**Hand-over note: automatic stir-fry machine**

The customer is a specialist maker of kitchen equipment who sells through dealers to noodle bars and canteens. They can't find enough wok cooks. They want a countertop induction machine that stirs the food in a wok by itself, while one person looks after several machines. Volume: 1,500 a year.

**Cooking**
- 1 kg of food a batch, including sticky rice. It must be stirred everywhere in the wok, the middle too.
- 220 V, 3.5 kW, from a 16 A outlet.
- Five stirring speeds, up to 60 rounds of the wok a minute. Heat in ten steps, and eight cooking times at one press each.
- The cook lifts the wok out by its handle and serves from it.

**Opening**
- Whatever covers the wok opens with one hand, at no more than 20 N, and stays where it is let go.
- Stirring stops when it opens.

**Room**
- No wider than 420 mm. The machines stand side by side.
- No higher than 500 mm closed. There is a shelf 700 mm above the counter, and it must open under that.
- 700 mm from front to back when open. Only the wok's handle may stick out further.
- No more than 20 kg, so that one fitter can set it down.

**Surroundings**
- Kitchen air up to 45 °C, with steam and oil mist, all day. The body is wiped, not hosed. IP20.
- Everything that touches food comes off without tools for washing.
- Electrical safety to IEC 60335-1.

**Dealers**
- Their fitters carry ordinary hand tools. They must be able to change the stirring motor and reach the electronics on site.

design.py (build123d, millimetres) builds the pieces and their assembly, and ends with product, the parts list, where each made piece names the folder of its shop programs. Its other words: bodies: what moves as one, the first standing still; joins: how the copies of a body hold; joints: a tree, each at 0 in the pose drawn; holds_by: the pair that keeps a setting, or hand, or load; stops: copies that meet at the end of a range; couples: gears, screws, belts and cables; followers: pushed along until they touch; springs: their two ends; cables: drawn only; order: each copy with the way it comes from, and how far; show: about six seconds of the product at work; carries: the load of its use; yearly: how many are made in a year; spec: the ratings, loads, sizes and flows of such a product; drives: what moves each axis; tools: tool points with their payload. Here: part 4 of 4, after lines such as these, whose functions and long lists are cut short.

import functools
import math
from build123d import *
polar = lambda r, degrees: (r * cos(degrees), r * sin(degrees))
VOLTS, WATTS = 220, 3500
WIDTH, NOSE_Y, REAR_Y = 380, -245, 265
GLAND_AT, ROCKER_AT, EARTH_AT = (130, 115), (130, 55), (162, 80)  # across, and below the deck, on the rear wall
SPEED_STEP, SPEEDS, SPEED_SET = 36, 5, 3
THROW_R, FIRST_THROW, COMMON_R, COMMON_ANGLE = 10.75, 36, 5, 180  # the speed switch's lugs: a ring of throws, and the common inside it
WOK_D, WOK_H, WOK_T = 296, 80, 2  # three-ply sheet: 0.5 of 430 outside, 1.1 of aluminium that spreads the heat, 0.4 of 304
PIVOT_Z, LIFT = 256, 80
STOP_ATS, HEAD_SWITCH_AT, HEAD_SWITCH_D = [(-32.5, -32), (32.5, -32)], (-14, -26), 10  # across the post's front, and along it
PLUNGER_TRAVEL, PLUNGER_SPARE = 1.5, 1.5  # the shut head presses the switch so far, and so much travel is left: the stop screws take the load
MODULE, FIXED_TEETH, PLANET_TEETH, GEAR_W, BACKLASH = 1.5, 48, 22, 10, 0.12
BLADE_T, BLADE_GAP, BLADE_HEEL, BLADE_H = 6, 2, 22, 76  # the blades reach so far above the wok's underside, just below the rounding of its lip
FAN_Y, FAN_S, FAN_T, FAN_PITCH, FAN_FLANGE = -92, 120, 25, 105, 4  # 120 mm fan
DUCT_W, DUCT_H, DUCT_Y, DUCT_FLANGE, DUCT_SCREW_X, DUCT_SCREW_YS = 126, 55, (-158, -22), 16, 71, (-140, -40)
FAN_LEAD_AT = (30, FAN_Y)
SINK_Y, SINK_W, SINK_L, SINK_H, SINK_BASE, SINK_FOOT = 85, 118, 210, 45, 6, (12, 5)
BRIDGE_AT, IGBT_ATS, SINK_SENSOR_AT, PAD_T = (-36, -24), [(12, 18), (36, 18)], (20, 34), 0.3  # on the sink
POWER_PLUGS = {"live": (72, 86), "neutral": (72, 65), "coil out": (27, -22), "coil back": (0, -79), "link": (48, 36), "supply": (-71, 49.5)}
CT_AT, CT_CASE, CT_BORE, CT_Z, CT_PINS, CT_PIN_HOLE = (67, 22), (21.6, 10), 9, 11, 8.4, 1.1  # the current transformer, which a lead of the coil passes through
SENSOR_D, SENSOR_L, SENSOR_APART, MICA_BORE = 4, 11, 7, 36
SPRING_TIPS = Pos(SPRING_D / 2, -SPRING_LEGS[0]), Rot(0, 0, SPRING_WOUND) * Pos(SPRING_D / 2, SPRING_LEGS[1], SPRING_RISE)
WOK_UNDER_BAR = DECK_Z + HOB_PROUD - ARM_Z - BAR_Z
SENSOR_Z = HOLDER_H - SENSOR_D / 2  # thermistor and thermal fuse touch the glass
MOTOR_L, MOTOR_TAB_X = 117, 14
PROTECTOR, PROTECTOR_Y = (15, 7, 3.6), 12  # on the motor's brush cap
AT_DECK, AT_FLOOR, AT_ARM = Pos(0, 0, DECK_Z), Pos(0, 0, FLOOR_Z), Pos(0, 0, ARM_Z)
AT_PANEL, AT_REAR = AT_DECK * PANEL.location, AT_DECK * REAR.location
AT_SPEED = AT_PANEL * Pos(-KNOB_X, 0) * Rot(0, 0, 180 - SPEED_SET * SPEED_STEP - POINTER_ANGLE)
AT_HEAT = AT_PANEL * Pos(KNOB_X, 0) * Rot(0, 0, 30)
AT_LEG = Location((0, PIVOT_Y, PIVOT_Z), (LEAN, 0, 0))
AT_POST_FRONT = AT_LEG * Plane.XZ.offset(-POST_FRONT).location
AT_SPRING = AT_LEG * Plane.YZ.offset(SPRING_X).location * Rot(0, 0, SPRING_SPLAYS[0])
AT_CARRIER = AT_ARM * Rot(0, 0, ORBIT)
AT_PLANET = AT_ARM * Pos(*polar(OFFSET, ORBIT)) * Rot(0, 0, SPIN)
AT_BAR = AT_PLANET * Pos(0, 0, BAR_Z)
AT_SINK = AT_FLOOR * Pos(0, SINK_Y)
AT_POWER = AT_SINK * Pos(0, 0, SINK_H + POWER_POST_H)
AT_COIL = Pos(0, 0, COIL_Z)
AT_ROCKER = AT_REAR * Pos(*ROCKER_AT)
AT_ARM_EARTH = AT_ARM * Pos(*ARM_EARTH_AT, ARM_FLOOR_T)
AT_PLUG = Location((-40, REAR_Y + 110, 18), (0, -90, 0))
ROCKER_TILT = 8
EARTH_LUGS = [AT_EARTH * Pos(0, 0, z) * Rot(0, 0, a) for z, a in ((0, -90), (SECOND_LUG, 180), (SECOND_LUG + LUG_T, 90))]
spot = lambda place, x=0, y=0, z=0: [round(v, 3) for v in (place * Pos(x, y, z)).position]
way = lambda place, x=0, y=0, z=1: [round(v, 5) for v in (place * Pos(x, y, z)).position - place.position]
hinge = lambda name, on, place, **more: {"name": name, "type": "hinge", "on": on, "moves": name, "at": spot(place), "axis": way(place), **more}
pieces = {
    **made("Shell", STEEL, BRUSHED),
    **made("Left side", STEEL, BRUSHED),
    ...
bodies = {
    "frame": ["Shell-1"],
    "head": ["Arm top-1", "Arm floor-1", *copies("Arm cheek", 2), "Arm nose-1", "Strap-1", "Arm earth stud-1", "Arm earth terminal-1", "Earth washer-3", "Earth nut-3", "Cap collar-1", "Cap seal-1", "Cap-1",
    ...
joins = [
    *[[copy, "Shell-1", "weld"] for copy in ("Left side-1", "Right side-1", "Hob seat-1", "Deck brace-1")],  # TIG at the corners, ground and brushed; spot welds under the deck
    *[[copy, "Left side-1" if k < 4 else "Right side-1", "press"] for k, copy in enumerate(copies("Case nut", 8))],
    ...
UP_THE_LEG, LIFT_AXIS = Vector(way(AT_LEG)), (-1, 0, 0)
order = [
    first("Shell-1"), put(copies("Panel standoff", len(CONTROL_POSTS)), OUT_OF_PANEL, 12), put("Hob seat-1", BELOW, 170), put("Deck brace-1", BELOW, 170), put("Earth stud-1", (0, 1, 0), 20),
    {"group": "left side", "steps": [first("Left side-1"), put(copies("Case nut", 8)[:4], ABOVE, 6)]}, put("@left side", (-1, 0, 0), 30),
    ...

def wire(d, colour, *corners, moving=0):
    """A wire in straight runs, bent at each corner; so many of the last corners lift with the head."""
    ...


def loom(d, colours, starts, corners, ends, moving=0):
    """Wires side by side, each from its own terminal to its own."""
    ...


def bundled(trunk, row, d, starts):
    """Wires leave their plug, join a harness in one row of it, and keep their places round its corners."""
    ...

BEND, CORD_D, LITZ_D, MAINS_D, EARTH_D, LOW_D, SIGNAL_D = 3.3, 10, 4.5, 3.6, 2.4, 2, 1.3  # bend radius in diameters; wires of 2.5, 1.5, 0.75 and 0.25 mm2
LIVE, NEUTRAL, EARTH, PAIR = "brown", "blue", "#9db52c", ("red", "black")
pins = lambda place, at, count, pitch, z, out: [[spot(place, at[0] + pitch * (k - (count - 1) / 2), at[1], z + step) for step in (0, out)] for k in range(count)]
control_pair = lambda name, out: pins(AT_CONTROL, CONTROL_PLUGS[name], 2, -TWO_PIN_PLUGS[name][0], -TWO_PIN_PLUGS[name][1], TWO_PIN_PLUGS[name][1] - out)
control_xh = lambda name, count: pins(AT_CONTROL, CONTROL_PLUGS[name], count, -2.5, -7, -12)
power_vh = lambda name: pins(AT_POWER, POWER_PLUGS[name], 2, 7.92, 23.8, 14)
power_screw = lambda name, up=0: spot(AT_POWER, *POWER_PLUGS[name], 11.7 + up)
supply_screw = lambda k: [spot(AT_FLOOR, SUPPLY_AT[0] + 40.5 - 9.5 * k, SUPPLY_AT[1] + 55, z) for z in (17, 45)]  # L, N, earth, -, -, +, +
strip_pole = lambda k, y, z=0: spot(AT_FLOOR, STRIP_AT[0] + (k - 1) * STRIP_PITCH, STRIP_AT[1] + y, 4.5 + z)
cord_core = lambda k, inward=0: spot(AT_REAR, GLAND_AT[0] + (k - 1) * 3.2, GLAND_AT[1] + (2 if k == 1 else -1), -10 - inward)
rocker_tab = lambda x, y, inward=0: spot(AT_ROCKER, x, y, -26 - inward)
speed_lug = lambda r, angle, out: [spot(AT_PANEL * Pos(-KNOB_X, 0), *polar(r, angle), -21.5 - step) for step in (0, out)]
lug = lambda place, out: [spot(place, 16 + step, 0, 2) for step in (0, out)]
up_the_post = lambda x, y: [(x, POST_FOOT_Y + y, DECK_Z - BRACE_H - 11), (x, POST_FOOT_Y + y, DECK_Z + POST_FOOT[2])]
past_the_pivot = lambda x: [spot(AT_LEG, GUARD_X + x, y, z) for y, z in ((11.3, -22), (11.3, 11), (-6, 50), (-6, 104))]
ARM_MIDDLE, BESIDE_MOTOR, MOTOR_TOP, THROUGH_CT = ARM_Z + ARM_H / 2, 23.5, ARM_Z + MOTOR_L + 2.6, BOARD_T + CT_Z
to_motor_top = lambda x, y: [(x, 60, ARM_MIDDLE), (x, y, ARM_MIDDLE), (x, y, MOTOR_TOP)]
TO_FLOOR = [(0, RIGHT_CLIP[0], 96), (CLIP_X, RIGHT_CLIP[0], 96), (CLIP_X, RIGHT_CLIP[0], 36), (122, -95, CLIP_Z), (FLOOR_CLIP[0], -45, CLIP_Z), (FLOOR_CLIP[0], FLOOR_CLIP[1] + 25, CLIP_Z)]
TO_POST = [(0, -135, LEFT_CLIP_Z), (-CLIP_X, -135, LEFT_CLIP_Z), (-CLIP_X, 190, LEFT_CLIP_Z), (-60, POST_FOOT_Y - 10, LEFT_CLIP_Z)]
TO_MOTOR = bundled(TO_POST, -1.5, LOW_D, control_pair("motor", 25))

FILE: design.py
# 220 V 16 A: cord, terminal strip, mains switch, then the power board with its 20 A fuse, filter, rectifier and half bridge of two 75 A IGBTs, which feeds the coil with up to 38 A.
# Behind a 2 A fuse: the gate supply, 15 V 0.2 A, and the power supply, 24 V 4.5 A, which feeds the control board and its regulator, 5 V 0.5 A.
# Stirrer motor, 2.8 A: H-bridge DRV8874, which limits to 3.6 A and reports the current, through the head switch and the motor's protector. Fan, 0.16 A: transistor BC817.
# Thermistors, mains voltage, coil current and its phase: inputs of the controller. It starts the hob at 500 W, and gives more only while the glass warms as slowly as a filled wok does.
# While the stirrer runs, the controller holds the hob to 15.5 A, so that both stay within the outlet's 16 A.
# The thermal fuse under the glass carries 5 V only, which enables the gates; a comparator takes that away at 87 A in the coil.
# Speed switch, heat encoder and keys: digital inputs. The speed switch's off position stops the stirrer, and so does lifting the head; the mains switch stops all.
# The stirrer reverses every few turns, so that the food's drag doesn't walk the loose wok round.
cables = [
    wire(CORD_D, "black", spot(AT_PLUG, z=-26), spot(AT_PLUG, z=-50), (GLAND_AT[0], REAR_Y + 110, CORD_D / 2 + 1), spot(AT_REAR, *GLAND_AT, 55), spot(AT_REAR, *GLAND_AT, -10)),
    *[wire(MAINS_D, colour, cord_core(k), cord_core(k, 16), (82 + 9 * k, 214, 32), strip_pole(k, 22 + 8 * k), strip_pole(k, 5)) for k, colour in enumerate((LIVE, NEUTRAL, EARTH))],
    wire(MAINS_D, LIVE, strip_pole(0, -5), strip_pole(0, -40), rocker_tab(10, -5.5, 129), rocker_tab(10, -5.5)),
    wire(MAINS_D, NEUTRAL, strip_pole(1, -5), strip_pole(1, -28), rocker_tab(10, 5.5, 117), rocker_tab(10, 5.5)),
    wire(MAINS_D, LIVE, rocker_tab(0, -5.5), rocker_tab(0, -5.5, 40), (104, 180, 55), (104, 135, 55), (104, 135, 132), power_screw("live", 42), power_screw("live")),
    wire(MAINS_D, NEUTRAL, rocker_tab(0, 5.5), rocker_tab(0, 5.5, 22), (120, 200, 50), (120, 105, 50), (108, 105, 122), power_screw("neutral", 32), power_screw("neutral")),
    wire(MAINS_D, EARTH, strip_pole(2, -5), strip_pole(2, -28), (172, 122, 60), (172, 225, 50), *lug(EARTH_LUGS[0], 25)[::-1]),
    wire(EARTH_D, EARTH, *lug(EARTH_LUGS[1], 18), (150, 225, 85), (160, 205, 45), (125, 228, 85), (60, 235, 60), (-80, 225, 75), *supply_screw(2)[::-1]),
    wire(EARTH_D, EARTH, *lug(EARTH_LUGS[2], 28), *up_the_post(3, 2.6), *past_the_pivot(3), (22, 90, ARM_MIDDLE), *lug(AT_ARM_EARTH * Rot(0, 0, 90), 16)[::-1], moving=5),
    wire(LITZ_D, "white", spot(AT_COIL, *polar(39, 82)), spot(AT_COIL, *polar(39, 82), -25), power_screw("coil back", 36), power_screw("coil back")),
    wire(LITZ_D, "white", spot(AT_COIL, *polar(89, 78)), spot(AT_COIL, *polar(89, 78), -28), *[spot(AT_POWER, CT_AT[0], CT_AT[1] + 24, z) for z in (55, THROUGH_CT)],
         spot(AT_POWER, CT_AT[0], POWER_PLUGS["coil out"][1], THROUGH_CT), spot(AT_POWER, *POWER_PLUGS["coil out"], THROUGH_CT)),  # through the current transformer
    *loom(LOW_D, (LIVE, NEUTRAL), power_vh("supply"), [(-84, 165, 120)], [supply_screw(0), supply_screw(1)]),
    *loom(LOW_D, PAIR, bundled(TO_FLOOR, 3.6, LOW_D, control_pair("supply", 25)), [(158, 40, 46), (120, 100, 42), (95, 125, 28), (78, 212, 26), (-128, 212, 28), (-128, 212, 80)], [supply_screw(6), supply_screw(4)]),
    wire(LOW_D, "black", *TO_MOTOR[1], *up_the_post(-2.6, 2), *past_the_pivot(-3), *to_motor_top(-BESIDE_MOTOR, 0), (-MOTOR_TAB_X, 0, MOTOR_TOP), moving=6),
    wire(LOW_D, "red", *TO_MOTOR[0], *up_the_post(0, 2.6), *past_the_pivot(0), *to_motor_top(3 - BESIDE_MOTOR, PROTECTOR_Y), (-PROTECTOR[0] / 2, PROTECTOR_Y, MOTOR_TOP), moving=6),
    wire(LOW_D, "red", *[(x, y, MOTOR_TOP) for x, y in ((PROTECTOR[0] / 2, PROTECTOR_Y), (MOTOR_TAB_X + 0.5, PROTECTOR_Y), (MOTOR_TAB_X + 0.5, 0))], moving=3),
    *loom(LOW_D, ("orange", "orange"), bundled(TO_POST, 1.5, LOW_D, control_pair("head switch", 25)), up_the_post(-1, -3.3),
          [[spot(AT_POST_FRONT, HEAD_SWITCH_AT[0] + x, HEAD_SWITCH_AT[1] - down, -17.5) for down in (1.4, 16)] for x in (2.5, -2.5)]),
    *loom(SIGNAL_D, PAIR, bundled(TO_FLOOR, 1.6, SIGNAL_D, control_pair("fan", 19)), [(125, 30, 34), (112, -30, 60), (104, FAN_Y, 95), *[spot(AT_FLOOR, *FAN_LEAD_AT, DUCT_H + up) for up in (18, -12)]],
          pins(AT_FLOOR, (12, FAN_Y + 8), 2, -1.6, FAN_T, 10)),
    *loom(SIGNAL_D, ("white", "white", "red", "red"), bundled(TO_FLOOR, 0, SIGNAL_D, control_xh("hob", 4)), [(135, 38, 30), (115, 30, 80), (100, -28, 140)],
          [lead for s in (-1, 1) for lead in pins(AT_COIL, (0, s * SENSOR_APART / 2), 2, 1.4, SENSOR_Z - SENSOR_D / 2, -26 - 2 * s)]),
    *loom(SIGNAL_D, ("black", "black"), bundled(TO_FLOOR, -1.6, SIGNAL_D, control_pair("sink", 19)), [(164, 82, 30), (140, 119, 68)], [lug(AT_SINK * Pos(SINK_SENSOR_AT[0], SINK_SENSOR_AT[1] + y, SINK_H), 80 + y) for y in (0.8, -0.8)]),
    *loom(SIGNAL_D, ("yellow", "green", "black", "white", "violet"), bundled(TO_FLOOR, -3.2, SIGNAL_D, control_xh("link", 5)), [(150, 55, 26), (120, 58, 26), (96, 78, 112)], pins(AT_POWER, POWER_PLUGS["link"], 5, 2.5, 8.7, 24)),
    *loom(SIGNAL_D, ("grey",) * SPEEDS + ("black",), control_xh("speed", SPEEDS + 1), [],
          [*[speed_lug(THROW_R, FIRST_THROW - k * SPEED_STEP, 8.5) for k in range(SPEEDS)], speed_lug(COMMON_R, COMMON_ANGLE, 16)]),
]

product = {
    "name": "Automatic induction stir-fry machine",
    "yearly": 1500,
    "pieces": pieces,
    "bodies": bodies,
    "joins": joins,
    "joints": [
        # The lift spring takes 4.9 of the head's 6.1 N m and leaves 1.6 at most, either way. The disc springs' friction, 2.3 N m, holds that, so the head stays where it is let go.
        {"name": "lift", "type": "hinge", "on": "frame", "moves": "head", "at": spot(AT_LEG), "axis": LIFT_AXIS, "range": [0, LIFT], "holds_by": ["Pivot bush-1", "Arm cheek-1"]},
        hinge("orbit", "head", AT_CARRIER),
        hinge("spin", "orbit", AT_PLANET),
        hinge("speed knob", "frame", AT_SPEED, range=[(SPEED_SET - SPEEDS) * SPEED_STEP, SPEED_SET * SPEED_STEP], holds_by=["Speed switch shaft-1", "Speed switch-1"]),
        hinge("heat knob", "frame", AT_HEAT, holds_by=["Heat encoder shaft-1", "Heat encoder-1"]),
        hinge("fan", "frame", AT_FLOOR * Pos(0, FAN_Y)),
        hinge("rocker", "frame", AT_ROCKER * Rot(-90, 0, 0), range=[0, 2 * ROCKER_TILT], holds_by=["Mains rocker-1", "Mains switch-1"]),
        {"name": "plunger", "type": "slide", "on": "frame", "moves": "plunger", "at": spot(AT_POST_FRONT, *HEAD_SWITCH_AT), "axis": way(AT_POST_FRONT), "range": [-PLUNGER_SPARE, PLUNGER_TRAVEL]},
    ],
    "stops": [{"joint": "lift", "at": 0, "between": ["Arm floor-1", "Stop screw-1"]}, {"joint": "lift", "at": LIFT, "between": ["Arm top-1", "Stop pad-1"]}],
    "springs": [{"copy": "Lift spring-1", "from": ["frame", spot(AT_SPRING * SPRING_TIPS[0])], "to": ["head", spot(AT_SPRING * SPRING_TIPS[1])]}],
    "couples": [{"follows": "spin", "drive": "orbit", "ratio": FIXED_TEETH / PLANET_TEETH, "between": ["Planet gear-1", "Fixed gear-1"]}],
    "followers": [{"joint": "plunger", "between": ["Head switch plunger-1", "Arm floor-1"], "toward": 1}],
    "drives": [
        {"joint": "orbit", "by": ["Gear motor-1", "Motor shaft-1"], "rated": 5, "peak": 6.4, "speed": 360, "brake": False},
        {"joint": "fan", "by": ["Fan frame-1", "Fan rotor-1"], "rated": 0.006, "peak": 0.01, "speed": 13800, "brake": False},
    ],
    "tools": [{"on": "Stirrer bar-1", "at": spot(AT_BAR, z=WOK_UNDER_BAR + WOK_T + BLADE_GAP), "payload_kg": 1}],
    "carries": [{"on": ["Wok-1"], "newtons": 10}],
    "cables": cables,
    "order": order,
    "show": [
        {"move": {"lift": LIFT}, "seconds": 1.2},
        {"move": {"lift": 0}, "seconds": 1.2},
        {"move": {"speed knob": -2 * SPEED_STEP, "heat knob": -90}, "seconds": 0.6},
        {"move": {"orbit": -720, "fan": 2400}, "seconds": 2, "steady": True},
        {"move": {"orbit": 0, "fan": 4800}, "seconds": 2, "steady": True},
        {"move": {"speed knob": SPEED_SET * SPEED_STEP}, "seconds": 0.4},
        {"move": {"lift": LIFT}, "seconds": 1.2},
    ],
    "spec": {"size": [WIDTH, None, 451], "grams": 16000, "volts": VOLTS, "watts": WATTS, "ip": 20},
}
